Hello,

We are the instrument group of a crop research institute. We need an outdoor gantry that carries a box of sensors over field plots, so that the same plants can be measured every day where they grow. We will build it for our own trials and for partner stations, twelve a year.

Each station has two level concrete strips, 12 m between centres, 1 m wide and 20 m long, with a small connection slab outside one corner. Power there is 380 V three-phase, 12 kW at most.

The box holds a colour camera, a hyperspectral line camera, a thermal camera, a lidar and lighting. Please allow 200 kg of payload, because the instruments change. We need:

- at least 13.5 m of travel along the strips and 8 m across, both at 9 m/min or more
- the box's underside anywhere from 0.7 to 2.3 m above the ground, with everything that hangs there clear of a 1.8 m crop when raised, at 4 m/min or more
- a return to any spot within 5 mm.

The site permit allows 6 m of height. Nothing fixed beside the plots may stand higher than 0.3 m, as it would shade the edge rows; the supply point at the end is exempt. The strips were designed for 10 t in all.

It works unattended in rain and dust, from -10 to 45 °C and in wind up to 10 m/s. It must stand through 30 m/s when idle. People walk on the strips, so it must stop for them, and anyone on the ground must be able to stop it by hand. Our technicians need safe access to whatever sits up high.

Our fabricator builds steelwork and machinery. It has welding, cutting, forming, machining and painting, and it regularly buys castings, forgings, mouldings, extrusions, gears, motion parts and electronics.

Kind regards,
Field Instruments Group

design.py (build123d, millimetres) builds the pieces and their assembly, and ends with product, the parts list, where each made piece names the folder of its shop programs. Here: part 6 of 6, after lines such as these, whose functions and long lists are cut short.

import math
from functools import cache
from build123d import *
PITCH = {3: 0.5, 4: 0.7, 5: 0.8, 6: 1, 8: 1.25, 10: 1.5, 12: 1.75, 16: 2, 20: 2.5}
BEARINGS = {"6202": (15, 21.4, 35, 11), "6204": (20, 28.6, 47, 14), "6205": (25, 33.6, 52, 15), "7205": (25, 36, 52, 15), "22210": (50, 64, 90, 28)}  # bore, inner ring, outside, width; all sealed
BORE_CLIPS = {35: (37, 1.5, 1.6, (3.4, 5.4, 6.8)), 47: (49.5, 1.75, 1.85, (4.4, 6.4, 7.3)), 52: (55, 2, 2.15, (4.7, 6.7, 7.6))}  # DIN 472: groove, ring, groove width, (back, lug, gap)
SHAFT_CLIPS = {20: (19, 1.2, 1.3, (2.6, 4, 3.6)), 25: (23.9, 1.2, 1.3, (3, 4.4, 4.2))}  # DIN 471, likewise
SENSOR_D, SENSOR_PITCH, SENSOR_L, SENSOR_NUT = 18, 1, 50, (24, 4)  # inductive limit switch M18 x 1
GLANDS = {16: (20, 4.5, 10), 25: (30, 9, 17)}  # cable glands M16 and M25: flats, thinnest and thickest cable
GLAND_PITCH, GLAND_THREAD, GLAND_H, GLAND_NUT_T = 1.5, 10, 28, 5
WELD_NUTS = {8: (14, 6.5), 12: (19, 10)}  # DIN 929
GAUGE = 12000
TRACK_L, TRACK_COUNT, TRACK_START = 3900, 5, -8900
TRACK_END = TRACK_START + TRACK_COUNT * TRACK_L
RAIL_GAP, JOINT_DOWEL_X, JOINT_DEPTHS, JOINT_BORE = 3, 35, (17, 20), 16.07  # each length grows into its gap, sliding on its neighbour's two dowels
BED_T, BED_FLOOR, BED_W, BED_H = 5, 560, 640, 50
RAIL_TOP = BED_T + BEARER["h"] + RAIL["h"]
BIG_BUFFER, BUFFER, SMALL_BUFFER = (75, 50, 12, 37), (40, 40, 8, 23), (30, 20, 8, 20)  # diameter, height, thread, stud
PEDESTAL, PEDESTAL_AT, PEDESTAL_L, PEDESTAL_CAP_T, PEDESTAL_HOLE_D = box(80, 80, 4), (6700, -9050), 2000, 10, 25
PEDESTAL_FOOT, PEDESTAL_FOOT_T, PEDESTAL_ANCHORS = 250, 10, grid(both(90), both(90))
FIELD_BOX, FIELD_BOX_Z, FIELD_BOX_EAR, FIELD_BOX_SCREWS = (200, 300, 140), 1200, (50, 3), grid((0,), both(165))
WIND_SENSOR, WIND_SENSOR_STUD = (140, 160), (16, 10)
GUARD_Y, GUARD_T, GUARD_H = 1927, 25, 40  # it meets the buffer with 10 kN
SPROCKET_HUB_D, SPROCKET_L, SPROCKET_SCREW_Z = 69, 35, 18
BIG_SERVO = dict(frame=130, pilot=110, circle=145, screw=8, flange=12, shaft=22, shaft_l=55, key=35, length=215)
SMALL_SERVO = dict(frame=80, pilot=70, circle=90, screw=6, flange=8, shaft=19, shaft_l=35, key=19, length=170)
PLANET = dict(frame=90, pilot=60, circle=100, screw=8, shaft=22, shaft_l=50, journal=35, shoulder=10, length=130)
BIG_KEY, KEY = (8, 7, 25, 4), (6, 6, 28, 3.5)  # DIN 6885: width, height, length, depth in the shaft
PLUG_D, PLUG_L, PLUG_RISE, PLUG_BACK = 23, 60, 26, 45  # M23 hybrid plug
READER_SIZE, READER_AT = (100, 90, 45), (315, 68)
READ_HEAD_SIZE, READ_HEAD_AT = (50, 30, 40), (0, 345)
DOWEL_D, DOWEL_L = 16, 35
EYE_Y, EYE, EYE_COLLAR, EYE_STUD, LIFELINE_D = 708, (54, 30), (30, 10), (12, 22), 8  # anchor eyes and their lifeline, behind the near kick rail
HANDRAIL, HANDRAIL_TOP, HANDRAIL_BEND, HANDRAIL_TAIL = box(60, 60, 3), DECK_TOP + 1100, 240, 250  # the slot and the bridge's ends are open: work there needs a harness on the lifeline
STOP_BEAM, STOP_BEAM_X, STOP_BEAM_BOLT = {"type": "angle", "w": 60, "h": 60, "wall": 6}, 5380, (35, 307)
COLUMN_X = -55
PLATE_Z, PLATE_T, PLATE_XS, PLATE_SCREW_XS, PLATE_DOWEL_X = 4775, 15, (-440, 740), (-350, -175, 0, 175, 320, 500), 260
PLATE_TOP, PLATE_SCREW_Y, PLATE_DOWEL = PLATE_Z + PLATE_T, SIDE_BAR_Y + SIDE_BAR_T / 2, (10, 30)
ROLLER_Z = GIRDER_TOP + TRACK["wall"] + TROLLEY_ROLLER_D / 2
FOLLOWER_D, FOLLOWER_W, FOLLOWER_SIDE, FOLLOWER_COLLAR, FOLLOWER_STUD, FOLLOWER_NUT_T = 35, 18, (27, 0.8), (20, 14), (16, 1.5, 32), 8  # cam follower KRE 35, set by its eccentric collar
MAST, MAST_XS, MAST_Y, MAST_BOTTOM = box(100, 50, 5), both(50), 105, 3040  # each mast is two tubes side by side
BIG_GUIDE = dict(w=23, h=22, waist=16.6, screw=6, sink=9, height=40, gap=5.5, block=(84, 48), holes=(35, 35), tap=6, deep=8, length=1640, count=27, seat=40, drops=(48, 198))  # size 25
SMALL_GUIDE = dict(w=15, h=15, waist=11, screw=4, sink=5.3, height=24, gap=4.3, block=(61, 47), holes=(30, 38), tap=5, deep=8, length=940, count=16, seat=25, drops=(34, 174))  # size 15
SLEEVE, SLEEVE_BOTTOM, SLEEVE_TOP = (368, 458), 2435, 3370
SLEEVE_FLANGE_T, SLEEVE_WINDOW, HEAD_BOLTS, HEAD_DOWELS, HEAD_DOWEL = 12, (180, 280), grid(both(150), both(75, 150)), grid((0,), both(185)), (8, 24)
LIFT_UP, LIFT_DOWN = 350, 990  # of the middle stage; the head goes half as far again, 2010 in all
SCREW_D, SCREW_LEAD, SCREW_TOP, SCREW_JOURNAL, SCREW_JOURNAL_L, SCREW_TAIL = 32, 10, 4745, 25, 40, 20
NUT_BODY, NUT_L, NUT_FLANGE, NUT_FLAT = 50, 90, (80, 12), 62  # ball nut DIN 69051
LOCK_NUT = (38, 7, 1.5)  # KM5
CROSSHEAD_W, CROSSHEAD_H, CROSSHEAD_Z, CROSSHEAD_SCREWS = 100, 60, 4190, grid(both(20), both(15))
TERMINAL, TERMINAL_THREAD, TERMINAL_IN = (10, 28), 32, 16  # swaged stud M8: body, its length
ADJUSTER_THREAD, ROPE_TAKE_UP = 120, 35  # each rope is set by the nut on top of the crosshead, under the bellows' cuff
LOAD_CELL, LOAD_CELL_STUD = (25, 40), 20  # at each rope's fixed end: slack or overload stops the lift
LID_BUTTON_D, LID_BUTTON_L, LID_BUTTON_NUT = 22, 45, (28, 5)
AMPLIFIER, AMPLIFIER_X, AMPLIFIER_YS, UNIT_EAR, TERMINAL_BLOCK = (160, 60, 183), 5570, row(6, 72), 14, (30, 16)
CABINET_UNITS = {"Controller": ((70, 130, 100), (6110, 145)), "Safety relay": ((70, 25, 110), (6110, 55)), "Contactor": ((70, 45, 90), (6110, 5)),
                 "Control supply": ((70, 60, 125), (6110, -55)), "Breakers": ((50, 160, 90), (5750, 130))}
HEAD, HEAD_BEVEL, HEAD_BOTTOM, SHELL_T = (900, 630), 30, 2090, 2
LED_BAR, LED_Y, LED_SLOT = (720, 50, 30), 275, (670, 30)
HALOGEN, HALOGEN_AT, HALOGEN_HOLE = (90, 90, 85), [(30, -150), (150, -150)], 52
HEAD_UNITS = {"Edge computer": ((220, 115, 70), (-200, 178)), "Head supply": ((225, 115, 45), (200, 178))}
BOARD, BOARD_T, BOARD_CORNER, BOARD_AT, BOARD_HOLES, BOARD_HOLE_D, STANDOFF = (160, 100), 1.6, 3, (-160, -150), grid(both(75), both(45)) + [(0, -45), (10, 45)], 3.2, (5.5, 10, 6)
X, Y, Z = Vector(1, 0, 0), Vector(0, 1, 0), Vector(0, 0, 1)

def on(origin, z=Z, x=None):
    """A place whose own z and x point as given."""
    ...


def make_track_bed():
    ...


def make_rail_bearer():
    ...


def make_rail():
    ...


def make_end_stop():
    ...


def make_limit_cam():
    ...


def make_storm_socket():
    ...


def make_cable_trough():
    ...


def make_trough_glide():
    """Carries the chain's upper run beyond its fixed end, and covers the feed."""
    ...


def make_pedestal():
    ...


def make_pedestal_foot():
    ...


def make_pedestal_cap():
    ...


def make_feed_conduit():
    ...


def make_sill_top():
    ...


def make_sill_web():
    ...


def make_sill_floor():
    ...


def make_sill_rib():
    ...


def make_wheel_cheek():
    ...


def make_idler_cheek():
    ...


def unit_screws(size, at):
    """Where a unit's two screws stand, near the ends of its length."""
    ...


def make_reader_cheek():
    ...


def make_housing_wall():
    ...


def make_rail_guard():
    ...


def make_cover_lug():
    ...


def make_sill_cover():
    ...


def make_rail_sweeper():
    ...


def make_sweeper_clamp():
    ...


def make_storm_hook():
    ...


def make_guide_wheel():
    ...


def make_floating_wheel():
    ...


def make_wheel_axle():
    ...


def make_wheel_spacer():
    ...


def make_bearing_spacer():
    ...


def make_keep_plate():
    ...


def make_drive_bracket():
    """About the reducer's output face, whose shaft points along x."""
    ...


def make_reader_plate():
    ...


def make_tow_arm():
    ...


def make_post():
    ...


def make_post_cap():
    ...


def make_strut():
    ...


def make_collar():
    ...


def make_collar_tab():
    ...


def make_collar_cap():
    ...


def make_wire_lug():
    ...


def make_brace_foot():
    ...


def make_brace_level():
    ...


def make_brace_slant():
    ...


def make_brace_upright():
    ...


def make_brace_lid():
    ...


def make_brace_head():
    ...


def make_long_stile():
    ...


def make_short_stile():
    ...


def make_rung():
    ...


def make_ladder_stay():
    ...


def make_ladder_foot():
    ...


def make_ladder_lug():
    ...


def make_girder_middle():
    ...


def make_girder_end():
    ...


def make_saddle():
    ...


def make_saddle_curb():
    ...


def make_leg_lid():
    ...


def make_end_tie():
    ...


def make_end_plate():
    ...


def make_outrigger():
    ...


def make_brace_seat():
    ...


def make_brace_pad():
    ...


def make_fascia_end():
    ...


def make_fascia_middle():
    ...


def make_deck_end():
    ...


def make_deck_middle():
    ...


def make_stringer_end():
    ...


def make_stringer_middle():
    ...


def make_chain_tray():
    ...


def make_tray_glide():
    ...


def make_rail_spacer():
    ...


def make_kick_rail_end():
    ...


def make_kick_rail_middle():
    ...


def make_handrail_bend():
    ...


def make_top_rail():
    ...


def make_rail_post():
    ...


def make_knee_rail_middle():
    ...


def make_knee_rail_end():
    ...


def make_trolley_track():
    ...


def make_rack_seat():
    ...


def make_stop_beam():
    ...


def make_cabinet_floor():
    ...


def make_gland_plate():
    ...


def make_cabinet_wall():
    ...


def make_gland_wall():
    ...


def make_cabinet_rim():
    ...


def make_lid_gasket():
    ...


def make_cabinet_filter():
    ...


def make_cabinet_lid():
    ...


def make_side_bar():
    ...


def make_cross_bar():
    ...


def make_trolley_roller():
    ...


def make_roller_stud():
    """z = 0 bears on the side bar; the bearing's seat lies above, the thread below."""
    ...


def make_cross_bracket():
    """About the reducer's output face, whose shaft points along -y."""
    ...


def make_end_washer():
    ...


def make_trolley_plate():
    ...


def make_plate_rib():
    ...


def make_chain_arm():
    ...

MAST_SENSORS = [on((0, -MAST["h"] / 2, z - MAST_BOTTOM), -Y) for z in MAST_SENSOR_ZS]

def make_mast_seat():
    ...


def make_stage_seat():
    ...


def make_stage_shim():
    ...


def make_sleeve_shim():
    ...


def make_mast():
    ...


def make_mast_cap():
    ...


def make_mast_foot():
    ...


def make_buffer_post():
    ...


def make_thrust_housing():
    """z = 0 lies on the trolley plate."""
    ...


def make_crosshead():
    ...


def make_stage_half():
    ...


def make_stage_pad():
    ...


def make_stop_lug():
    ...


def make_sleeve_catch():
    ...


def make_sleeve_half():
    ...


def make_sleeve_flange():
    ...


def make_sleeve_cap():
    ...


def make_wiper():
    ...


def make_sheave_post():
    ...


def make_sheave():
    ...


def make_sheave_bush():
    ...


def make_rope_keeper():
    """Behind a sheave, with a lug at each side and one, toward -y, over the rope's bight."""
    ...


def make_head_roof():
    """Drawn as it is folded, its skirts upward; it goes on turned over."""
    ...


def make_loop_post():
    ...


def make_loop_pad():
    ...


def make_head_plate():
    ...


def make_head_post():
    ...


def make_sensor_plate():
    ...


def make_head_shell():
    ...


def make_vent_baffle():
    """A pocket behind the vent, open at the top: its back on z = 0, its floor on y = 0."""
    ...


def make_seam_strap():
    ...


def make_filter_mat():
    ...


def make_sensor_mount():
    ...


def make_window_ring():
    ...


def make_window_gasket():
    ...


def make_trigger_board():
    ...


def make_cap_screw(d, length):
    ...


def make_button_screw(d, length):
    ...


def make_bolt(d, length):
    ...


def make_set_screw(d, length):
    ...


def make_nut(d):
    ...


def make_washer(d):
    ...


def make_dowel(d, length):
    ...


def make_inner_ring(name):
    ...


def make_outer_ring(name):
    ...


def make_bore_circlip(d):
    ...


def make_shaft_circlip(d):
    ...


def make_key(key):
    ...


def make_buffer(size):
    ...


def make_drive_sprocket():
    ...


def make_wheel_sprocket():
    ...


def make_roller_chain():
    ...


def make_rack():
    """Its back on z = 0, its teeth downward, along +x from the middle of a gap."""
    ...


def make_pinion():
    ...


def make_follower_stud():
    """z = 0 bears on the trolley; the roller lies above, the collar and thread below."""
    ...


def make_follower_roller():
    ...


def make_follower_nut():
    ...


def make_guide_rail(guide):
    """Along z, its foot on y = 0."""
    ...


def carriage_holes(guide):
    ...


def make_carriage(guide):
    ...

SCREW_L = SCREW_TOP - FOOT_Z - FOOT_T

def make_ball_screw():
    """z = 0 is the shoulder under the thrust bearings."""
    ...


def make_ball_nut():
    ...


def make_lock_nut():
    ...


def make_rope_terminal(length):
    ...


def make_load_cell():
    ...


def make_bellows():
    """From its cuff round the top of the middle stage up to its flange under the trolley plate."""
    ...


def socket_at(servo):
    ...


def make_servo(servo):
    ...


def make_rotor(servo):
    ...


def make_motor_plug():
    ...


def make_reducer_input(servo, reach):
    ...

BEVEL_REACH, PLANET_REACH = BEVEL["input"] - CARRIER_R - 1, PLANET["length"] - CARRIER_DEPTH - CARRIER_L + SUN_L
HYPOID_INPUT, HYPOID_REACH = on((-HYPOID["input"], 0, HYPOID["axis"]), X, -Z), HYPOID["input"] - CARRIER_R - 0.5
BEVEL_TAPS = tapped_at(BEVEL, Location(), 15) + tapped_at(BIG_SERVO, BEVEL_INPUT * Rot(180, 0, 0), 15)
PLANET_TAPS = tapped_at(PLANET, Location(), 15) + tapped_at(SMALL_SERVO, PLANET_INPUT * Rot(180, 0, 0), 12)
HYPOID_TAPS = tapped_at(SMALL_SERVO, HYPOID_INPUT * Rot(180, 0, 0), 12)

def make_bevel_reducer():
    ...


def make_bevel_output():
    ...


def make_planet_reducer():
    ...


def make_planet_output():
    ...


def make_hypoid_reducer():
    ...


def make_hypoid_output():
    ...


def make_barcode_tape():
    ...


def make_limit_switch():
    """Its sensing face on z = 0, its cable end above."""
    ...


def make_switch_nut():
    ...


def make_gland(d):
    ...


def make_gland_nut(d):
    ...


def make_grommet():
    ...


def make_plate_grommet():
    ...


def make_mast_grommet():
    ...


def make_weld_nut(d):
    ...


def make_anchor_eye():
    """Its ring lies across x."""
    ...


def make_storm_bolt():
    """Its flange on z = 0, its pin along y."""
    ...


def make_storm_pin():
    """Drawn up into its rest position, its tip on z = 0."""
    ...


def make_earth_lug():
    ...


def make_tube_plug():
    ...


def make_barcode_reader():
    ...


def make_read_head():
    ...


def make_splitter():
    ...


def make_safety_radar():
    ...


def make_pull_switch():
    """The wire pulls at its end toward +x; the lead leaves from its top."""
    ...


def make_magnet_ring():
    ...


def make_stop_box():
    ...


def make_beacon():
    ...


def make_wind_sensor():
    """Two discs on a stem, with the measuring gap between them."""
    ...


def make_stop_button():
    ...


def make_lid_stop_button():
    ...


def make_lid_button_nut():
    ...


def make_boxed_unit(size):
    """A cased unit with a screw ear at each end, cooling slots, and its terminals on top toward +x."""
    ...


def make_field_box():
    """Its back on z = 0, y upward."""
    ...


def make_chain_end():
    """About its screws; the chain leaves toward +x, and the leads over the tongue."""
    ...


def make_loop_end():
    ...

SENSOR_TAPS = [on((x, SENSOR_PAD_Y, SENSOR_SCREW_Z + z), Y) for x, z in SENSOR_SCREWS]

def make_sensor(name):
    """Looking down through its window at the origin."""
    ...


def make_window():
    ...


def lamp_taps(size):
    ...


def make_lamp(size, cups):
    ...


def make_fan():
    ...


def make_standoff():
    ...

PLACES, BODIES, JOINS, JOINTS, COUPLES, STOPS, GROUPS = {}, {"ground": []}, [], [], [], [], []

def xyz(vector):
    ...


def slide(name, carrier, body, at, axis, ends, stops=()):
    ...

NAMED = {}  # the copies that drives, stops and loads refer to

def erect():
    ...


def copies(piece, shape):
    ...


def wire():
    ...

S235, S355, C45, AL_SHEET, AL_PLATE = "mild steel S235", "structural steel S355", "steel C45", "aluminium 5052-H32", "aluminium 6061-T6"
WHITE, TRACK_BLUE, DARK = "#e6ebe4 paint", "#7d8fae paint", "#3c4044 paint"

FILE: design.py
MADE = [
    (S235, TRACK_BLUE, "Track bed, Cable trough, Trough glide, Pedestal, Pedestal foot, Pedestal cap, Feed conduit"),
    (S355, TRACK_BLUE, "Rail bearer, End stop, Limit cam, Storm socket"),
    (S355, "#6c6f75 paint", "Rail"),
    (S235, WHITE, "Tow arm, Stage half, Sleeve half, Cabinet floor, Cabinet wall, Gland wall, Cabinet rim, Cabinet lid, Chain arm, Leg lid"),
    (S355, WHITE, "Handrail bend, Top rail, Rail post, Knee rail middle, Knee rail end, Kick rail end, Kick rail middle, Long stile, Short stile, Rung, Ladder stay"),
    (S355, WHITE, "Sill top, Sill web, Sill floor, Sill rib, Wheel cheek, Idler cheek, Reader cheek, Housing wall, Rail guard, Cover lug, Sill cover, Post, Post cap, Strut, Collar, Collar tab, Collar cap, Wire lug, "
                  "Brace foot, Brace level, Brace slant, Brace upright, Brace lid, Brace head, Ladder foot, Ladder lug, Girder middle, Girder end, Saddle, Saddle curb, End tie, End plate, Outrigger, "
                  "Stringer end, Stringer middle, Brace seat, Brace pad, Trolley track, Rack seat, Stop beam, Side bar, Cross bar, Trolley plate, Plate rib, Mast, Mast cap, Mast seat, "
                  "Stage pad, Stage seat, Stop lug, Sleeve flange, Sleeve cap, Sheave post"),
    (S235, "zinc steel", "Rail spacer, Stage shim, Sleeve shim, Loop pad, Gland plate, Rope keeper"),
    (S355, "zinc steel", "Drive bracket, Cross bracket, Storm hook, Keep plate, Reader plate, Mast foot, Buffer post, Sleeve catch"),
    (S355, "black paint", "Loop post, Sweeper clamp"),
    (C45, "zinc steel", "Wheel axle, Wheel spacer, Bearing spacer, Roller stud, End washer, Thrust housing, Sheave, Sheave bush"),
    ("alloy steel 42CrMo4", "steel", "Guide wheel, Floating wheel, Trolley roller"),
    (AL_SHEET, WHITE, "Fascia end, Fascia middle, Deck end, Deck middle, Chain tray, Tray glide, Head shell, Vent baffle, Seam strap"),
    (AL_SHEET, DARK, "Head roof"),
    (AL_SHEET, "black anodised aluminium", "Sensor mount"),
    (AL_PLATE, "black anodised aluminium", "Sensor plate, Window ring"),
    (AL_PLATE, "aluminium", "Head plate, Head post, Crosshead"),
    ("rubber EPDM", "black rubber", "Rail sweeper, Window gasket"),
    ("rubber EPDM", "light grey rubber", "Wiper"),
    ("foam", "#2c3a4a foam", "Filter mat, Cabinet filter"),
    ("foam", "black foam", "Lid gasket"),
    ("FR4", "green", "Trigger board"),
]
STANDARDS = {"Screw": "ISO4762", "Button screw": "ISO7380", "Bolt": "ISO4017", "Set screw": "ISO4026", "Nut": "ISO4032", "Washer": "ISO7089"}


def thread(d, start, end, male=False, pitch=None):
    return {"male": male, "d": d, "pitch": pitch or PITCH[d], "from": xyz(Vector(start)), "to": xyz(Vector(end))}


def taps(d, depth, places):
    return [thread(d, place.position, (place * Pos(0, 0, -depth)).position) for place in places]


def bought(name, material, finish, grams, *threads):
    return {"bought": name, "material": material, "finish": finish, "grams": grams, **({"threads": list(threads)} if threads else {})}


def bought_pieces():
    pieces = {}
    for kind, name, grams, tapped in (("Travel", "bevel planetary reducer, frame 115, 100:1, 210 N m", (9500, 2900, 800), BEVEL_TAPS),
                                      ("Cross", "planetary reducer, frame 90, 50:1, 130 N m", (2700, 1100, 350), PLANET_TAPS),
                                      ("Lift", "right-angle hypoid reducer with keyed hollow shaft, frame 100, 10:1, 100 N m", (2900, 1100, 350), HYPOID_TAPS)):
        pieces[f"{kind} reducer"] = bought(name, "steel", "grey paint", grams[0], *[t for d, depth, place in tapped for t in taps(d, depth, [place])])
        pieces[f"{kind} reducer output"] = bought(name, "steel", "bright steel", grams[1], *(taps(8, 20, [Pos(0, 0, PLANET["shaft_l"])]) if kind == "Cross" else []))
        pieces[f"{kind} reducer input"] = bought(name, "steel", "bright steel", grams[2])
    for size, servo, name, grams in (("Travel", BIG_SERVO, "AC servo motor 400 V 1.5 kW, 4.8 N m, 3000 rpm, IP65, with 24 V spring brake and absolute encoder", (6400, 2600)),
                                     ("Small", SMALL_SERVO, "AC servo motor 400 V 1 kW, 3.2 N m, 3000 rpm, IP65, with 24 V spring brake and absolute encoder", (2900, 1100))):
        socket = socket_at(servo)
        pieces[f"{size} servo"] = bought(name, "aluminium", "black paint", grams[0], thread(PLUG_D, socket.position, (socket * Pos(0, 0, 12)).position, True, 1))
        pieces[f"{size} servo rotor"] = bought(name, "steel", "bright steel", grams[1])
    for name, (bore, _, d, width) in BEARINGS.items():
        title = {"7205": "sealed angular contact ball bearing 7205", "22210": "sealed spherical roller bearing BS2-2210-2RS, 50 x 90 x 28, greased for life"}.get(name)
        for ring_name, share in (("inner", 0.3), ("outer", 0.7)):
            pieces[f"Bearing {name} {ring_name}"] = bought(title, "bearing steel", "bright steel", round(share * (d * d - bore * bore) * width / 215)) if title else {"bought": f"BEARING {name}"}
    for size, guide, grams in ((25, BIG_GUIDE, (5260, 510)), (15, SMALL_GUIDE, (1360, 170))):
        pieces[f"Guide rail {size}"] = bought(f"profile rail {size}, {guide['length']} long, hard-chromed against rust", "bearing steel", "chrome", grams[0])
        pieces[f"Carriage {size}"] = bought(f"recirculating ball carriage for profile rail {size}, hard-chromed, with double seals and lubricant stores", "bearing steel", "chrome", grams[1],
                                            *taps(guide["tap"], guide["deep"], carriage_holes(guide)))
    for piece, (d, height, size, stud), grams in (("Travel buffer", BIG_BUFFER, 380), ("Buffer", BUFFER, 85), ("Sleeve buffer", SMALL_BUFFER, 35)):
        pieces[piece] = bought(f"rubber buffer {d} x {height} with M{size} stud", "rubber", "black rubber", grams, thread(size, (0, 0, 0), (0, 0, -stud), True))
    for d, (groove, t, slot, _) in BORE_CLIPS.items():
        pieces[f"Bore circlip {d}"] = bought(f"bore circlip DIN 472 {d} x {t}, groove {groove} x {slot}", "spring steel", "blackened spring steel", round(d * t / 12, 1)) | {"flexible": True}
    for d, (groove, t, slot, _) in SHAFT_CLIPS.items():
        pieces[f"Shaft circlip {d}"] = bought(f"shaft circlip DIN 471 {d} x {t}, groove {groove} x {slot}", "spring steel", "blackened spring steel", round(d * t / 17, 1)) | {"flexible": True}
    for d, (_, thinnest, thickest) in GLANDS.items():
        pieces[f"Gland {d}"] = bought(f"sealing cable gland M{d} x {GLAND_PITCH} in black nylon, IP68, for cable of {thinnest} to {thickest} mm", "PA6", "dark grey plastic", round(d * d / 32),
                                      thread(d, (0, 0, 0), (0, 0, -GLAND_THREAD), True, GLAND_PITCH))
        pieces[f"Gland nut {d}"] = bought(f"gland lock nut M{d} x {GLAND_PITCH}, nylon", "PA6", "dark grey plastic", round(d / 10), thread(d, (0, 0, 0), (0, 0, GLAND_NUT_T), False, GLAND_PITCH))
    for key in (BIG_KEY, KEY):
        pieces[f"Key {key[0]}x{key[1]}"] = bought(f"parallel key DIN6885 A {key[0]} x {key[1]} x {key[2]}, steel C45", C45, "bright steel", round(key[0] * key[1] * key[2] / 135))
    for d, length in ((DOWEL_D, DOWEL_L), PLATE_DOWEL, HEAD_DOWEL):
        pieces[f"Dowel {d}"] = {"bought": f"ISO2338 {d}x{length}"}
    for piece, name, finish, grams in (("Thermal camera", "thermal camera 640 x 512, 50 mK, 24 V 8 W", "dark grey paint", 900), ("Colour camera", "colour camera 5120 x 5120 with lens, 24 V 15 W", "black anodised aluminium", 1300),
                                       ("Spectral camera", "hyperspectral line camera 400 to 1000 nm, 24 V 20 W", "#c9ccd0 paint", 2900), ("Lidar", "solid-state lidar, 70 degree field, 24 V 12 W", "#2d5c8a paint", 1200)):
        pieces[piece] = bought(name, "aluminium", finish, grams, *taps(4, 10, SENSOR_TAPS))
    for piece, name, finish, grams in (("Servo drive", "servo drive 400 V 5 A, 15 A peak, with safe torque off, brake output and braking resistor", "#2b2f33 plastic", 1700),
                                       ("Controller", "programmable motion controller 24 V 15 W with fieldbus and fibre port", "grey plastic", 650),
                                       ("Safety relay", "two-channel safety relay 24 V 3 W with reset input and four safety contacts of 6 A", "yellow plastic", 220),
                                       ("Contactor", "contactor 400 V 32 A with circuit breaker and surge arrester, 24 V coil", "light grey plastic", 750),
                                       ("Breakers", "branch breakers in a case: 400 V 3 A, 230 V 6 A with 30 mA residual current trip, and four 24 V ways", "light grey plastic", 850),
                                       ("Control supply", "power supply 400 V to 24 V 240 W", "aluminium", 1000),
                                       ("Edge computer", "fanless edge computer 24 V 60 W with four camera ports", "black anodised aluminium", 2400),
                                       ("Head supply", "enclosed power supply 230 V to 24 V 600 W, with input fuse and two fused outputs", "aluminium", 1300)):
        pieces[piece] = bought(name, "aluminium" if "aluminium" in finish else "PC-ABS V0", finish, grams)
    screw, station = f"ball screw and nut 32 x 10, thread {SCREW_L} long, 47.1 kN, with wipers and lubricant store", "boxed mushroom stop button with two break contacts and loop terminals, IP66"
    rack = "rack and pinion set module 3, hardened: racks 30 x 30 of 212 teeth, keyed pinion of 20 teeth"
    storm = "self-locking indexing plunger with flange, spring and detent at both ends, pin 25, stroke 40, stainless, with 24 V position switch"
    follower, stud = "sealed cam follower KRE 35 with eccentric collar", FOLLOWER_STUD
    case_taps = lambda size: taps(5, 10, [on((x, y, 0), -Z) for x, y in unit_screws(size, (0, 0))])
    return pieces | {
        "Ball screw": bought(screw, "bearing steel", "bright steel", 10400, thread(SCREW_D, (0, 0, 0), (0, 0, -SCREW_L), True, SCREW_LEAD),
                             thread(SCREW_JOURNAL, (0, 0, 2 * BEARINGS["7205"][3] - 1), (0, 0, SCREW_JOURNAL_L), True, LOCK_NUT[2])),
        "Ball nut": bought(screw, "bearing steel", "grey steel", 935, thread(SCREW_D, (0, 0, -NUT_FLANGE[1]), (0, 0, NUT_L - NUT_FLANGE[1]), False, SCREW_LEAD)),
        "Lock nut": bought("self-locking bearing nut KM5, M25 x 1.5", "steel", "blackened steel", 28, thread(SCREW_JOURNAL, (0, 0, 0), (0, 0, LOCK_NUT[1]), False, LOCK_NUT[2])),
        "Drive sprocket": bought("sprocket 12B-1, 15 teeth, bore 30, keyway 8", C45, "steel", 950, *taps(6, 16, [on((SPROCKET_HUB_D / 2, 0, SPROCKET_SCREW_Z), X)])),
        "Wheel sprocket": bought("plate sprocket 12B-1, 30 teeth, bored 120 with six holes", C45, "steel", 1150),
        "Roller chain": bought("roller chain 12B-1, simplex, 58 pitches, with connecting link", "steel", "grey steel", 1380),
        "Rack": bought(rack, C45, "blackened steel", 12200),
        "Pinion": bought(rack, "case-hardening steel 16MnCr5", "blackened steel", 620),
        "Follower stud": bought(follower, "bearing steel", "bright steel", 110, thread(stud[0], (0, 0, -FOLLOWER_COLLAR[1]), (0, 0, -stud[2]), True, stud[1])),
        "Follower roller": bought(follower, "bearing steel", "bright steel", 70),
        "Follower nut": bought("thin hexagon nut ISO 8675 M16 x 1.5", "steel", "zinc steel", 18, thread(stud[0], (0, 0, 0), (0, 0, FOLLOWER_NUT_T), False, stud[1])),
        "Bellows": bought("folded bellows of coated fabric, 310 x 400, 100 to 1500 long, its seam and both ends closed by hook-and-loop tape", "fabric", "black fabric", 1500) | {"flexible": True},
        "Rope terminal": bought("swaged stud terminal M8 for 5 mm wire rope", "stainless steel 316", "stainless steel", 26, thread(8, (0, 0, 0), (0, 0, -TERMINAL_THREAD), True)),
        "Rope adjuster": bought("swaged stud terminal M8, long thread, for 5 mm wire rope", "stainless steel 316", "stainless steel", 55, thread(8, (0, 0, 0), (0, 0, -ADJUSTER_THREAD), True)),
        "Load cell": bought("in-line tension load cell 5 kN, M8, 24 V, with switch points, IP67", "stainless steel 316", "stainless steel", 120, thread(8, (0, 0, 0), (0, 0, -LOAD_CELL_STUD), True),
                            *taps(8, TERMINAL_IN + 2, [Pos(0, 0, LOAD_CELL[1])])),
        "Anchor eye": bought("fall-arrest anchor eye M12 to EN 795", "stainless steel 316", "stainless steel", 180, thread(EYE_STUD[0], (0, 0, 0), (0, 0, -EYE_STUD[1]), True)),
        "Safety radar": bought("safety radar sensor 24 V 2 W with two-channel output, IP67", "PA6", "black plastic", 150),
        "Pull switch": bought("latching rope-pull stop switch, tripping at 8 mm of pull or on a broken wire, two break contacts, IP67", "zinc", "#d8b820 paint", 500),
        "Beacon": bought("flashing beacon with horn 24 V 4 W, IP66", "PC", "#e69a1e plastic", 190),
        "Wind sensor": bought("ultrasonic wind sensor 24 V 1 W, IP66, with M16 stud", "ASA", "white plastic", 500, thread(WIND_SENSOR_STUD[0], (0, 0, 0), (0, 0, -WIND_SENSOR_STUD[1]), True)),
        "Motor plug": bought("keyed hybrid motor plug M23, 20 A", "zinc", "nickel", 90, thread(PLUG_D, (0, 0, 2), (0, 0, 12), False, 1)),
        "Barcode tape": bought("self-adhesive barcode position tape, 47 wide", "PET", "light grey plastic", 250),
        "Barcode reader": bought("laser barcode position reader 24 V 4 W, IP65", "aluminium", "#5c6168 paint", 580, *case_taps(READER_SIZE)),
        "Read head": bought("magnetic encoder read head 24 V, IP67", "zinc", "black paint", 140, *case_taps(READ_HEAD_SIZE)),
        "Magnet ring": bought("magnetic encoder ring 210 x 120", "steel", "dark grey", 1700),
        "Splitter": bought("fieldbus input and output module 24 V, six M12 sockets, IP67", "PA6", "black plastic", 150),
        "Limit switch": bought("inductive limit switch M18 x 1, 24 V, 8 mm on all metals, IP67", "brass", "nickel", 65, thread(SENSOR_D, (0, 0, 1), (0, 0, SENSOR_L - 5), True, SENSOR_PITCH)),
        "Switch nut": bought("thin lock nut M18 x 1", "brass", "nickel", 8, thread(SENSOR_D, (0, 0, 0), (0, 0, SENSOR_NUT[1]), False, SENSOR_PITCH)),
        "Earth lug": bought("earth ring lug M6 for 6 mm2, serrated, tinned copper", "copper", "tin", 3),
        "Weld nut": bought("hexagon weld nut DIN 929 M8, bare", S235, "steel", 6, thread(8, (0, 0, 0), (0, 0, WELD_NUTS[8][1]))),
        "Anchor nut": bought("hexagon weld nut DIN 929 M12, bare", S235, "steel", 14, thread(12, (0, 0, 0), (0, 0, WELD_NUTS[12][1]))),
        "Storm bolt": bought(storm, "stainless steel 304", "stainless steel", 1700),
        "Storm pin": bought(storm, "stainless steel 304", "stainless steel", 840),
        "Grommet": bought("open grommet for a 50 mm hole in 6 mm plate", "rubber EPDM", "black rubber", 14),
        "Mast grommet": bought("open grommet for a 16 mm hole in 5 mm plate", "rubber EPDM", "black rubber", 3),
        "Plate grommet": bought("open grommet for a 40 mm hole in 15 mm plate", "rubber EPDM", "black rubber", 15),
        "Tube plug": bought("ribbed end plug for 40 x 30 tube", "HDPE", "white plastic", 6),
        "Lid stop button": bought("sealed mushroom stop button for a 22.5 mm panel hole, two break contacts, IP67", "PA6", "red plastic", 60, thread(LID_BUTTON_D, (0, 0, 0), (0, 0, -12), True, 1)),
        "Lid button nut": bought("ring nut M22 x 1", "PA6", "black plastic", 2, thread(LID_BUTTON_D, (0, 0, 0), (0, 0, LID_BUTTON_NUT[1]), False, 1)),
        "Stop box": bought(station, "PC", "yellow plastic", 130),
        "Stop button": bought(station, "PA6", "red plastic", 45),
        "Field box": bought("field connection box IP66 with 400 V 32 A inlet, lockable isolator, fuses, type B residual current breaker, reset button and fibre socket", "PC V0", "light grey plastic", 3800),
        "Chain end": bought("end bracket with strain relief for a gliding energy chain 93 x 35, inside 77 x 25", "PA6", "black plastic", 75),
        "Loop end": bought("end bracket with strain relief for a 56 mm energy chain", "PA6", "black plastic", 150),
        "Window": bought("coated optical window 82 x 3", "glass", "clear", 40),
        "Thermal window": bought("coated germanium window 82 x 3", "germanium", "dark grey", 84),
        "LED bar": bought("LED bar light 24 V 48 W, 720 long, IP67", "aluminium", "aluminium", 1300, *taps(6, 14, lamp_taps(LED_BAR))),
        "Halogen lamp": bought("halogen spot light 24 V 50 W in a sealed housing", "aluminium", "aluminium", 520, *taps(6, 14, lamp_taps(HALOGEN))),
        "Fan": bought("axial fan 120 x 120 x 38, 24 V 7 W, 185 m3/h", "PBT-GF30", "black plastic", 305),
        "Standoff": bought("male-female hexagon standoff M3 x 10 + 6, brass", "brass", "brass", 2, thread(3, (0, 0, 0), (0, 0, -STANDOFF[2]), True), *taps(3, 7, [Pos(0, 0, STANDOFF[1])])),
    }


def piece_list():
    pieces = {name: {"folder": name.lower().replace(" ", "_"), "material": material, "finish": finish} for material, finish, names in MADE for name in names.split(", ")}
    pieces["Mast"]["threads"] = [thread(SENSOR_D, place.position, (place * Pos(0, 0, -MAST["wall"])).position, False, SENSOR_PITCH) for place in MAST_SENSORS]
    pieces |= bought_pieces()
    for name in PLACES.keys() - pieces.keys():
        kind, _, size = name.rpartition(" ")
        pieces[name] = {"bought": f"{STANDARDS[kind]} {size}"}
    return {name: pieces[name] for name in PLACES}


if __name__ == "__main__":
    steps = erect()
    assembly = Compound(children=[
        *copies("Track bed", make_track_bed()),  # Track bed
        *copies("Rail bearer", make_rail_bearer()),  # Rail bearer
        *copies("Rail", make_rail()),  # Rail
        *copies("Storm socket", make_storm_socket()),  # Storm socket
        *copies("End stop", make_end_stop()),  # End stop
        *copies("Travel buffer", make_buffer(BIG_BUFFER)),  # Travel buffer
        *copies("Barcode tape", make_barcode_tape()),  # Barcode tape
        *copies("Limit cam", make_limit_cam()),  # Limit cam
        *copies("Cable trough", make_cable_trough()),  # Cable trough
        *copies("Trough glide", make_trough_glide()),  # Trough glide
        *copies("Pedestal foot", make_pedestal_foot()),  # Pedestal foot
        *copies("Pedestal", make_pedestal()),  # Pedestal
        *copies("Pedestal cap", make_pedestal_cap()),  # Pedestal cap
        *copies("Feed conduit", make_feed_conduit()),  # Feed conduit
        *copies("Wind sensor", make_wind_sensor()),  # Wind sensor
        *copies("Field box", make_field_box()),  # Field box
        *copies("Chain end", make_chain_end()),  # Chain end
        *copies("Sill top", make_sill_top()),  # Sill top
        *copies("Sill web", make_sill_web()),  # Sill web
        *copies("Sill floor", make_sill_floor()),  # Sill floor
        *copies("Sill rib", make_sill_rib()),  # Sill rib
        *copies("Reader cheek", make_reader_cheek()),  # Reader cheek
        *copies("Idler cheek", make_idler_cheek()),  # Idler cheek
        *copies("Post", make_post()),  # Post
        *copies("Post cap", make_post_cap()),  # Post cap
        *copies("Wheel cheek", make_wheel_cheek()),  # Wheel cheek
        *copies("Housing wall", make_housing_wall()),  # Housing wall
        *copies("Rail guard", make_rail_guard()),  # Rail guard
        *copies("Cover lug", make_cover_lug()),  # Cover lug
        *copies("Strut", make_strut()),  # Strut
        *copies("Collar", make_collar()),  # Collar
        *copies("Collar tab", make_collar_tab()),  # Collar tab
        *copies("Collar cap", make_collar_cap()),  # Collar cap
        *copies("Wire lug", make_wire_lug()),  # Wire lug
        *copies("Long stile", make_long_stile()),  # Long stile
        *copies("Short stile", make_short_stile()),  # Short stile
        *copies("Rung", make_rung()),  # Rung
        *copies("Ladder foot", make_ladder_foot()),  # Ladder foot
        *copies("Ladder stay", make_ladder_stay()),  # Ladder stay
        *copies("Ladder lug", make_ladder_lug()),  # Ladder lug
        *copies("Tube plug", make_tube_plug()),  # Tube plug
        *copies("Dowel 16", make_dowel(DOWEL_D, DOWEL_L)),  # Dowel 16
        *copies("Stop box", make_stop_box()),  # Stop box
        *copies("Stop button", make_stop_button()),  # Stop button
        *copies("Beacon", make_beacon()),  # Beacon
        *copies("Pull switch", make_pull_switch()),  # Pull switch
        *copies("Read head", make_read_head()),  # Read head
        *copies("Reader plate", make_reader_plate()),  # Reader plate
        *copies("Barcode reader", make_barcode_reader()),  # Barcode reader
        *copies("Splitter", make_splitter()),  # Splitter
        *copies("Storm bolt", make_storm_bolt()),  # Storm bolt
        *copies("Storm pin", make_storm_pin()),  # Storm pin
        *copies("Floating wheel", make_floating_wheel()),  # Floating wheel
        *copies("Bearing spacer", make_bearing_spacer()),  # Bearing spacer
        *copies("Bearing 22210 inner", make_inner_ring("22210")),  # Bearing 22210 inner
        *copies("Bearing 22210 outer", make_outer_ring("22210")),  # Bearing 22210 outer
        *copies("Wheel spacer", make_wheel_spacer()),  # Wheel spacer
        *copies("Magnet ring", make_magnet_ring()),  # Magnet ring
        *copies("Wheel axle", make_wheel_axle()),  # Wheel axle
        *copies("Keep plate", make_keep_plate()),  # Keep plate
        *copies("Rail sweeper", make_rail_sweeper()),  # Rail sweeper
        *copies("Sweeper clamp", make_sweeper_clamp()),  # Sweeper clamp
        *copies("Safety radar", make_safety_radar()),  # Safety radar
        *copies("Wheel sprocket", make_wheel_sprocket()),  # Wheel sprocket
        *copies("Drive bracket", make_drive_bracket()),  # Drive bracket
        *copies("Travel reducer", make_bevel_reducer()),  # Travel reducer
        *copies("Travel reducer output", make_bevel_output()),  # Travel reducer output
        *copies("Travel reducer input", make_reducer_input(BIG_SERVO, BEVEL_REACH)),  # Travel reducer input
        *copies("Travel servo", make_servo(BIG_SERVO)),  # Travel servo
        *copies("Travel servo rotor", make_rotor(BIG_SERVO)),  # Travel servo rotor
        *copies("Key 6x6", make_key(KEY)),  # Key 6x6
        *copies("Motor plug", make_motor_plug()),  # Motor plug
        *copies("Key 8x7", make_key(BIG_KEY)),  # Key 8x7
        *copies("Drive sprocket", make_drive_sprocket()),  # Drive sprocket
        *copies("Roller chain", make_roller_chain()),  # Roller chain
        *copies("Storm hook", make_storm_hook()),  # Storm hook
        *copies("Sill cover", make_sill_cover()),  # Sill cover
        *copies("Limit switch", make_limit_switch()),  # Limit switch
        *copies("Switch nut", make_switch_nut()),  # Switch nut
        *copies("Guide wheel", make_guide_wheel()),  # Guide wheel
        *copies("Tow arm", make_tow_arm()),  # Tow arm
        *copies("Grommet", make_grommet()),  # Grommet

        *copies("Girder middle", make_girder_middle()),  # Girder middle
        *copies("Girder end", make_girder_end()),  # Girder end
        *copies("Saddle", make_saddle()),  # Saddle
        *copies("Saddle curb", make_saddle_curb()),  # Saddle curb
        *copies("Leg lid", make_leg_lid()),  # Leg lid
        *copies("End tie", make_end_tie()),  # End tie
        *copies("End plate", make_end_plate()),  # End plate
        *copies("Outrigger", make_outrigger()),  # Outrigger
        *copies("Stringer end", make_stringer_end()),  # Stringer end
        *copies("Stringer middle", make_stringer_middle()),  # Stringer middle
        *copies("Anchor nut", make_weld_nut(12)),  # Anchor nut
        *copies("Weld nut", make_weld_nut(8)),  # Weld nut
        *copies("Brace seat", make_brace_seat()),  # Brace seat
        *copies("Brace pad", make_brace_pad()),  # Brace pad
        *copies("Trolley track", make_trolley_track()),  # Trolley track
        *copies("Rack seat", make_rack_seat()),  # Rack seat
        *copies("Rack", make_rack()),  # Rack
        *copies("Brace level", make_brace_level()),  # Brace level
        *copies("Brace slant", make_brace_slant()),  # Brace slant
        *copies("Brace upright", make_brace_upright()),  # Brace upright
        *copies("Brace head", make_brace_head()),  # Brace head
        *copies("Brace foot", make_brace_foot()),  # Brace foot
        *copies("Brace lid", make_brace_lid()),  # Brace lid
        *copies("Side bar", make_side_bar()),  # Side bar
        *copies("Cross bar", make_cross_bar()),  # Cross bar
        *copies("Dowel 10", make_dowel(*PLATE_DOWEL)),  # Dowel 10
        *copies("Roller stud", make_roller_stud()),  # Roller stud
        *copies("Trolley roller", make_trolley_roller()),  # Trolley roller
        *copies("Bearing 6204 inner", make_inner_ring("6204")),  # Bearing 6204 inner
        *copies("Bearing 6204 outer", make_outer_ring("6204")),  # Bearing 6204 outer
        *copies("Bore circlip 47", make_bore_circlip(47)),  # Bore circlip 47
        *copies("Shaft circlip 20", make_shaft_circlip(20)),  # Shaft circlip 20
        *copies("Follower stud", make_follower_stud()),  # Follower stud
        *copies("Follower roller", make_follower_roller()),  # Follower roller
        *copies("Follower nut", make_follower_nut()),  # Follower nut
        *copies("Cross bracket", make_cross_bracket()),  # Cross bracket
        *copies("Cross reducer", make_planet_reducer()),  # Cross reducer
        *copies("Cross reducer output", make_planet_output()),  # Cross reducer output
        *copies("Cross reducer input", make_reducer_input(SMALL_SERVO, PLANET_REACH)),  # Cross reducer input
        *copies("Small servo", make_servo(SMALL_SERVO)),  # Small servo
        *copies("Small servo rotor", make_rotor(SMALL_SERVO)),  # Small servo rotor
        *copies("Pinion", make_pinion()),  # Pinion
        *copies("End washer", make_end_washer()),  # End washer
        *copies("Stop beam", make_stop_beam()),  # Stop beam
        *copies("Buffer", make_buffer(BUFFER)),  # Buffer
        *copies("Fascia end", make_fascia_end()),  # Fascia end
        *copies("Fascia middle", make_fascia_middle()),  # Fascia middle
        *copies("Deck end", make_deck_end()),  # Deck end
        *copies("Deck middle", make_deck_middle()),  # Deck middle
        *copies("Kick rail end", make_kick_rail_end()),  # Kick rail end
        *copies("Kick rail middle", make_kick_rail_middle()),  # Kick rail middle
        *copies("Rail post", make_rail_post()),  # Rail post
        *copies("Knee rail middle", make_knee_rail_middle()),  # Knee rail middle
        *copies("Handrail bend", make_handrail_bend()),  # Handrail bend
        *copies("Knee rail end", make_knee_rail_end()),  # Knee rail end
        *copies("Top rail", make_top_rail()),  # Top rail
        *copies("Rail spacer", make_rail_spacer()),  # Rail spacer
        *copies("Chain tray", make_chain_tray()),  # Chain tray
        *copies("Tray glide", make_tray_glide()),  # Tray glide
        *copies("Anchor eye", make_anchor_eye()),  # Anchor eye
        *copies("Cabinet floor", make_cabinet_floor()),  # Cabinet floor
        *copies("Cabinet wall", make_cabinet_wall()),  # Cabinet wall
        *copies("Gland wall", make_gland_wall()),  # Gland wall
        *copies("Gland plate", make_gland_plate()),  # Gland plate
        *copies("Cabinet rim", make_cabinet_rim()),  # Cabinet rim
        *copies("Gland 25", make_gland(25)),  # Gland 25
        *copies("Gland nut 25", make_gland_nut(25)),  # Gland nut 25
        *copies("Gland 16", make_gland(16)),  # Gland 16
        *copies("Gland nut 16", make_gland_nut(16)),  # Gland nut 16
        *copies("Earth lug", make_earth_lug()),  # Earth lug
        *copies("Cabinet filter", make_cabinet_filter()),  # Cabinet filter
        *copies("Fan", make_fan()),  # Fan
        *copies("Servo drive", make_boxed_unit(AMPLIFIER)),  # Servo drive
        *copies("Controller", make_boxed_unit(CABINET_UNITS["Controller"][0])),  # Controller
        *copies("Safety relay", make_boxed_unit(CABINET_UNITS["Safety relay"][0])),  # Safety relay
        *copies("Contactor", make_boxed_unit(CABINET_UNITS["Contactor"][0])),  # Contactor
        *copies("Breakers", make_boxed_unit(CABINET_UNITS["Breakers"][0])),  # Breakers
        *copies("Control supply", make_boxed_unit(CABINET_UNITS["Control supply"][0])),  # Control supply
        *copies("Lid gasket", make_lid_gasket()),  # Lid gasket
        *copies("Cabinet lid", make_cabinet_lid()),  # Cabinet lid
        *copies("Lid stop button", make_lid_stop_button()),  # Lid stop button
        *copies("Lid button nut", make_lid_button_nut()),  # Lid button nut
        *copies("Trolley plate", make_trolley_plate()),  # Trolley plate
        *copies("Mast", make_mast()),  # Mast
        *copies("Mast cap", make_mast_cap()),  # Mast cap
        *copies("Mast seat", make_mast_seat()),  # Mast seat
        *copies("Plate rib", make_plate_rib()),  # Plate rib
        *copies("Guide rail 25", make_guide_rail(BIG_GUIDE)),  # Guide rail 25
        *copies("Carriage 25", make_carriage(BIG_GUIDE)),  # Carriage 25
        *copies("Plate grommet", make_plate_grommet()),  # Plate grommet
        *copies("Mast grommet", make_mast_grommet()),  # Mast grommet
        *copies("Thrust housing", make_thrust_housing()),  # Thrust housing
        *copies("Bearing 7205 inner", make_inner_ring("7205")),  # Bearing 7205 inner
        *copies("Bearing 7205 outer", make_outer_ring("7205")),  # Bearing 7205 outer
        *copies("Bore circlip 52", make_bore_circlip(52)),  # Bore circlip 52
        *copies("Crosshead", make_crosshead()),  # Crosshead
        *copies("Ball screw", make_ball_screw()),  # Ball screw
        *copies("Ball nut", make_ball_nut()),  # Ball nut
        *copies("Rope terminal", make_rope_terminal(TERMINAL_THREAD)),  # Rope terminal
        *copies("Rope adjuster", make_rope_terminal(ADJUSTER_THREAD)),  # Rope adjuster
        *copies("Load cell", make_load_cell()),  # Load cell
        *copies("Buffer post", make_buffer_post()),  # Buffer post
        *copies("Rope keeper", make_rope_keeper()),  # Rope keeper
        *copies("Sheave", make_sheave()),  # Sheave
        *copies("Bearing 6202 inner", make_inner_ring("6202")),  # Bearing 6202 inner
        *copies("Bearing 6202 outer", make_outer_ring("6202")),  # Bearing 6202 outer
        *copies("Bore circlip 35", make_bore_circlip(35)),  # Bore circlip 35
        *copies("Sheave bush", make_sheave_bush()),  # Sheave bush
        *copies("Lock nut", make_lock_nut()),  # Lock nut
        *copies("Mast foot", make_mast_foot()),  # Mast foot
        *copies("Bearing 6205 inner", make_inner_ring("6205")),  # Bearing 6205 inner
        *copies("Bearing 6205 outer", make_outer_ring("6205")),  # Bearing 6205 outer
        *copies("Shaft circlip 25", make_shaft_circlip(25)),  # Shaft circlip 25
        *copies("Lift reducer", make_hypoid_reducer()),  # Lift reducer
        *copies("Lift reducer output", make_hypoid_output()),  # Lift reducer output
        *copies("Lift reducer input", make_reducer_input(SMALL_SERVO, HYPOID_REACH)),  # Lift reducer input
        *copies("Stage half", make_stage_half()),  # Stage half
        *copies("Stage pad", make_stage_pad()),  # Stage pad
        *copies("Stage seat", make_stage_seat()),  # Stage seat
        *copies("Stop lug", make_stop_lug()),  # Stop lug
        *copies("Sleeve buffer", make_buffer(SMALL_BUFFER)),  # Sleeve buffer
        *copies("Bellows", make_bellows()),  # Bellows
        *copies("Guide rail 15", make_guide_rail(SMALL_GUIDE)),  # Guide rail 15
        *copies("Stage shim", make_stage_shim()),  # Stage shim
        *copies("Loop end", make_loop_end()),  # Loop end
        *copies("Chain arm", make_chain_arm()),  # Chain arm
        *copies("Carriage 15", make_carriage(SMALL_GUIDE)),  # Carriage 15
        *copies("Sleeve flange", make_sleeve_flange()),  # Sleeve flange
        *copies("Sheave post", make_sheave_post()),  # Sheave post
        *copies("Sleeve half", make_sleeve_half()),  # Sleeve half
        *copies("Sleeve cap", make_sleeve_cap()),  # Sleeve cap
        *copies("Dowel 8", make_dowel(*HEAD_DOWEL)),  # Dowel 8
        *copies("Sleeve shim", make_sleeve_shim()),  # Sleeve shim
        *copies("Sleeve catch", make_sleeve_catch()),  # Sleeve catch
        *copies("Wiper", make_wiper()),  # Wiper
        *copies("Head plate", make_head_plate()),  # Head plate
        *copies("Head shell", make_head_shell()),  # Head shell
        *copies("Head post", make_head_post()),  # Head post
        *copies("Vent baffle", make_vent_baffle()),  # Vent baffle
        *copies("Seam strap", make_seam_strap()),  # Seam strap
        *copies("Filter mat", make_filter_mat()),  # Filter mat
        *copies("Head roof", make_head_roof()),  # Head roof
        *copies("Loop post", make_loop_post()),  # Loop post
        *copies("Loop pad", make_loop_pad()),  # Loop pad
        *copies("Sensor plate", make_sensor_plate()),  # Sensor plate
        *copies("Window gasket", make_window_gasket()),  # Window gasket
        *copies("Thermal window", make_window()),  # Thermal window
        *copies("Window ring", make_window_ring()),  # Window ring
        *copies("Sensor mount", make_sensor_mount()),  # Sensor mount
        *copies("Thermal camera", make_sensor("Thermal camera")),  # Thermal camera
        *copies("Window", make_window()),  # Window
        *copies("Colour camera", make_sensor("Colour camera")),  # Colour camera
        *copies("Spectral camera", make_sensor("Spectral camera")),  # Spectral camera
        *copies("Lidar", make_sensor("Lidar")),  # Lidar
        *copies("LED bar", make_lamp(LED_BAR, 16)),  # LED bar
        *copies("Halogen lamp", make_lamp(HALOGEN, 1)),  # Halogen lamp
        *copies("Edge computer", make_boxed_unit(HEAD_UNITS["Edge computer"][0])),  # Edge computer
        *copies("Head supply", make_boxed_unit(HEAD_UNITS["Head supply"][0])),  # Head supply
        *copies("Standoff", make_standoff()),  # Standoff
        *copies("Trigger board", make_trigger_board()),  # Trigger board
        *copies("Bolt M8x16", make_bolt(8, 16)),  # Bolt M8x16
        *copies("Bolt M8x20", make_bolt(8, 20)),  # Bolt M8x20
        *copies("Bolt M8x80", make_bolt(8, 80)),  # Bolt M8x80
        *copies("Bolt M10x20", make_bolt(10, 20)),  # Bolt M10x20
        *copies("Bolt M10x25", make_bolt(10, 25)),  # Bolt M10x25
        *copies("Bolt M10x30", make_bolt(10, 30)),  # Bolt M10x30
        *copies("Bolt M10x35", make_bolt(10, 35)),  # Bolt M10x35
        *copies("Bolt M16x35", make_bolt(16, 35)),  # Bolt M16x35
        *copies("Bolt M16x45", make_bolt(16, 45)),  # Bolt M16x45
        *copies("Bolt M20x40", make_bolt(20, 40)),  # Bolt M20x40
        *copies("Button screw M5x10", make_button_screw(5, 10)),  # Button screw M5x10
        *copies("Button screw M6x20", make_button_screw(6, 20)),  # Button screw M6x20
        *copies("Button screw M6x25", make_button_screw(6, 25)),  # Button screw M6x25
        *copies("Button screw M8x20", make_button_screw(8, 20)),  # Button screw M8x20
        *copies("Button screw M8x30", make_button_screw(8, 30)),  # Button screw M8x30
        *copies("Nut M5", make_nut(5)),  # Nut M5
        *copies("Nut M6", make_nut(6)),  # Nut M6
        *copies("Nut M8", make_nut(8)),  # Nut M8
        *copies("Nut M10", make_nut(10)),  # Nut M10
        *copies("Nut M12", make_nut(12)),  # Nut M12
        *copies("Nut M16", make_nut(16)),  # Nut M16
        *copies("Screw M3x6", make_cap_screw(3, 6)),  # Screw M3x6
        *copies("Screw M4x8", make_cap_screw(4, 8)),  # Screw M4x8
        *copies("Screw M4x10", make_cap_screw(4, 10)),  # Screw M4x10
        *copies("Screw M4x12", make_cap_screw(4, 12)),  # Screw M4x12
        *copies("Screw M4x16", make_cap_screw(4, 16)),  # Screw M4x16
        *copies("Screw M4x25", make_cap_screw(4, 25)),  # Screw M4x25
        *copies("Screw M4x30", make_cap_screw(4, 30)),  # Screw M4x30
        *copies("Screw M4x45", make_cap_screw(4, 45)),  # Screw M4x45
        *copies("Screw M5x8", make_cap_screw(5, 8)),  # Screw M5x8
        *copies("Screw M5x12", make_cap_screw(5, 12)),  # Screw M5x12
        *copies("Screw M5x16", make_cap_screw(5, 16)),  # Screw M5x16
        *copies("Screw M5x20", make_cap_screw(5, 20)),  # Screw M5x20
        *copies("Screw M6x10", make_cap_screw(6, 10)),  # Screw M6x10
        *copies("Screw M6x12", make_cap_screw(6, 12)),  # Screw M6x12
        *copies("Screw M6x16", make_cap_screw(6, 16)),  # Screw M6x16
        *copies("Screw M6x20", make_cap_screw(6, 20)),  # Screw M6x20
        *copies("Screw M6x40", make_cap_screw(6, 40)),  # Screw M6x40
        *copies("Screw M6x50", make_cap_screw(6, 50)),  # Screw M6x50
        *copies("Screw M6x90", make_cap_screw(6, 90)),  # Screw M6x90
        *copies("Screw M8x20", make_cap_screw(8, 20)),  # Screw M8x20
        *copies("Screw M8x25", make_cap_screw(8, 25)),  # Screw M8x25
        *copies("Screw M8x30", make_cap_screw(8, 30)),  # Screw M8x30
        *copies("Screw M8x35", make_cap_screw(8, 35)),  # Screw M8x35
        *copies("Screw M8x45", make_cap_screw(8, 45)),  # Screw M8x45
        *copies("Screw M8x80", make_cap_screw(8, 80)),  # Screw M8x80
        *copies("Screw M10x20", make_cap_screw(10, 20)),  # Screw M10x20
        *copies("Screw M10x25", make_cap_screw(10, 25)),  # Screw M10x25
        *copies("Screw M10x30", make_cap_screw(10, 30)),  # Screw M10x30
        *copies("Screw M10x40", make_cap_screw(10, 40)),  # Screw M10x40
        *copies("Set screw M6x16", make_set_screw(6, 16)),  # Set screw M6x16
        *copies("Washer M10", make_washer(10)),  # Washer M10
        *copies("Washer M16", make_washer(16)),  # Washer M16
        *copies("Washer M20", make_washer(20)),  # Washer M20
    ])

    reach, end = GUARD_Y + BIG_BUFFER[1] + RAIL_GAP / 2, STOP_BEAM_X - BUFFER[1]
    axes = [
        slide("travel", "ground", "gantry", [GAUGE / 2, 0, RAIL_TOP], [0, 1, 0], (TRACK_START + reach, TRACK_END - reach),
              [(NAMED["guard", "right leg", k], NAMED["buffer", 1, k]) for k in (-1, 1)]),
        slide("cross", "gantry", "trolley", [COLUMN_X, 0, ROLLER_Z], [1, 0, 0], (-end - PLATE_XS[0] - COLUMN_X, end - PLATE_XS[1] - COLUMN_X),
              [(NAMED["plate"], NAMED["cross buffer", k]) for k in (-1, 1)]),
        slide("lift", "trolley", "stage", [COLUMN_X, 0, CROSSHEAD_Z], [0, 0, 1], (-LIFT_DOWN, LIFT_UP), [(NAMED["crosshead"], NAMED["foot buffer"]), (NAMED["plate"], NAMED["top buffer"])]),
        slide("telescope", "stage", "head", [COLUMN_X, 0, SLEEVE_TOP], [0, 0, 1], (-LIFT_DOWN / 2, LIFT_UP / 2),
              [(NAMED["catch"], NAMED["down buffer"]), (NAMED["sleeve flange"], NAMED["up buffer"])]),
    ]
    # Each rope runs from its load cell on the mast foot over a sheave on the crosshead, under one on the sleeve, and back up to the crosshead.
    COUPLES.append({"follows": "telescope", "drive": "lift", "ratio": 0.5, "cable": True})
    product = {
        "name": "Field rail gantry for crop phenotyping",
        "yearly": 12,
        "pieces": piece_list(),
        "bodies": BODIES,
        "joins": JOINS,
        "joints": axes + JOINTS,
        "stops": STOPS,
        "couples": COUPLES,
        "slings": [["Bellows-1", "trolley", "stage"]],
        "drives": [
            # Travel and cross start and stop over 1 s or more, so that the head hangs steady.
            {"joint": "travel", "by": NAMED["motor", "right near"], "rated": 3840, "peak": 6500, "speed": 167, "brake": True},
            # 3.2 N m x 50 is held to 60 N m at the pinion, and to 90 for a moment.
            {"joint": "cross", "by": NAMED["motor", "cross"], "rated": 2000, "peak": 3000, "speed": 167, "brake": True},
            # 3.2 N m x 10 is held to 15 N m at the screw; the head moves at 75 mm/s.
            {"joint": "lift", "by": NAMED["motor", "lift"], "rated": 8000, "peak": 10000, "speed": 50, "brake": True},
        ],
        "tools": [{"on": "Sensor plate-1", "at": [COLUMN_X, 0, HEAD_BOTTOM], "payload_kg": 200}],
        # Supply rails
        #   400 V 3~ 32 A, PE: field box (isolator, fuses, residual current breaker), 5G4 cable with a fibre pair, travel chain, tow arm, right post, contactor with breaker; PE goes on to earth lugs in cabinet and head.
        #   400 V drive bus: contactor to the six servo drives (5 A, 15 A peak each), looped from drive to drive with the fieldbus, the torque-off pair and the brakes' 24 V.
        #   24 V 10 A: 3 A branch breaker ahead of the contactor's poles, control supply; controller, safety relay, contactor coil, drives' logic, fieldbus modules, cabinet fan.
        #   24 V for the six brakes (0.8 A each): from the control supply through two of the safety relay's contacts in series.
        #   230 V 4 A: 6 A branch breaker with 30 mA trip, cross chain, lift chain, head supply; 24 V 25 A from its fused outputs to the edge computer (2.5 A) and the trigger board (11 A).
        # Drivers and inputs
        #   Travel servos (3.4 A, 10 A peak): drives 1 to 4, one 14 mm hybrid cable each (4G2.5, brake, encoder); the left pair runs through the far girder.
        #   Cross and lift servos (2.4 A, 7 A peak): drives 5 and 6, 12 mm hybrid cables through the cross chain. Each drive switches its motor's brake in normal running.
        #   Barcode reader, read head, storm bolt switch and beacon of each leg, and the right leg's limit switch: the leg's module, by fieldbus to the controller.
        #   Cross and lift limit switches and the ropes' two load cells: the trolley's module.
        #   Four stop buttons (pedestal, both posts, cabinet lid) and four radars, two channels each; a leg's radars take their 24 V and both channels from the terminals in its stop box.
        #   Four pull switches on the two stop wires: each leg's pair is in series with the button in its stop box.
        #   The safety relay takes the drives' torque off, drops the contactor and cuts the brakes' 24 V; it is reset at the field box.
        #   The pedestal's stop button, reset button and wind sensor: a 7 mm control lead through the travel chain. From 12 m/s the controller parks the gantry and calls for the storm bolts.
        #   LED bars and halogen lamps: the board's two MOSFETs. Fans: its fused 24 V.
        "cables": wire(),
        "order": GROUPS + steps,
        "stands": False,
        "mounted": [f"{piece}-{k + 1}" for piece in ("Track bed", "Cable trough", "Pedestal foot") for k in range(len(PLACES[piece]))],
        "show": [
            {"move": {"cross": -3600, "lift": -600}, "seconds": 1.5},
            {"light": True, "seconds": 0.4},
            {"move": {"travel": -3000}, "seconds": 1.3, "steady": True},
            {"move": {"cross": 3600, "lift": 300}, "seconds": 2},
            {"move": {"travel": 0, "cross": 0, "lift": 0}, "seconds": 1.3},
        ],
        "spec": {"grams": 8_400_000, "size": [(GAUGE + BED_W + PEDESTAL["w"]) / 2 + PEDESTAL_AT[0] + FIELD_BOX[2], TRACK_END + BIG_BUFFER[3] - PEDESTAL_AT[1] + PEDESTAL_FOOT / 2, HANDRAIL_TOP],
                 "volts": 380, "watts": 12000,
                 "loads": [{"on": "Head plate-1", "newtons": 2000, "way": [0, 0, -1]}]},
    }
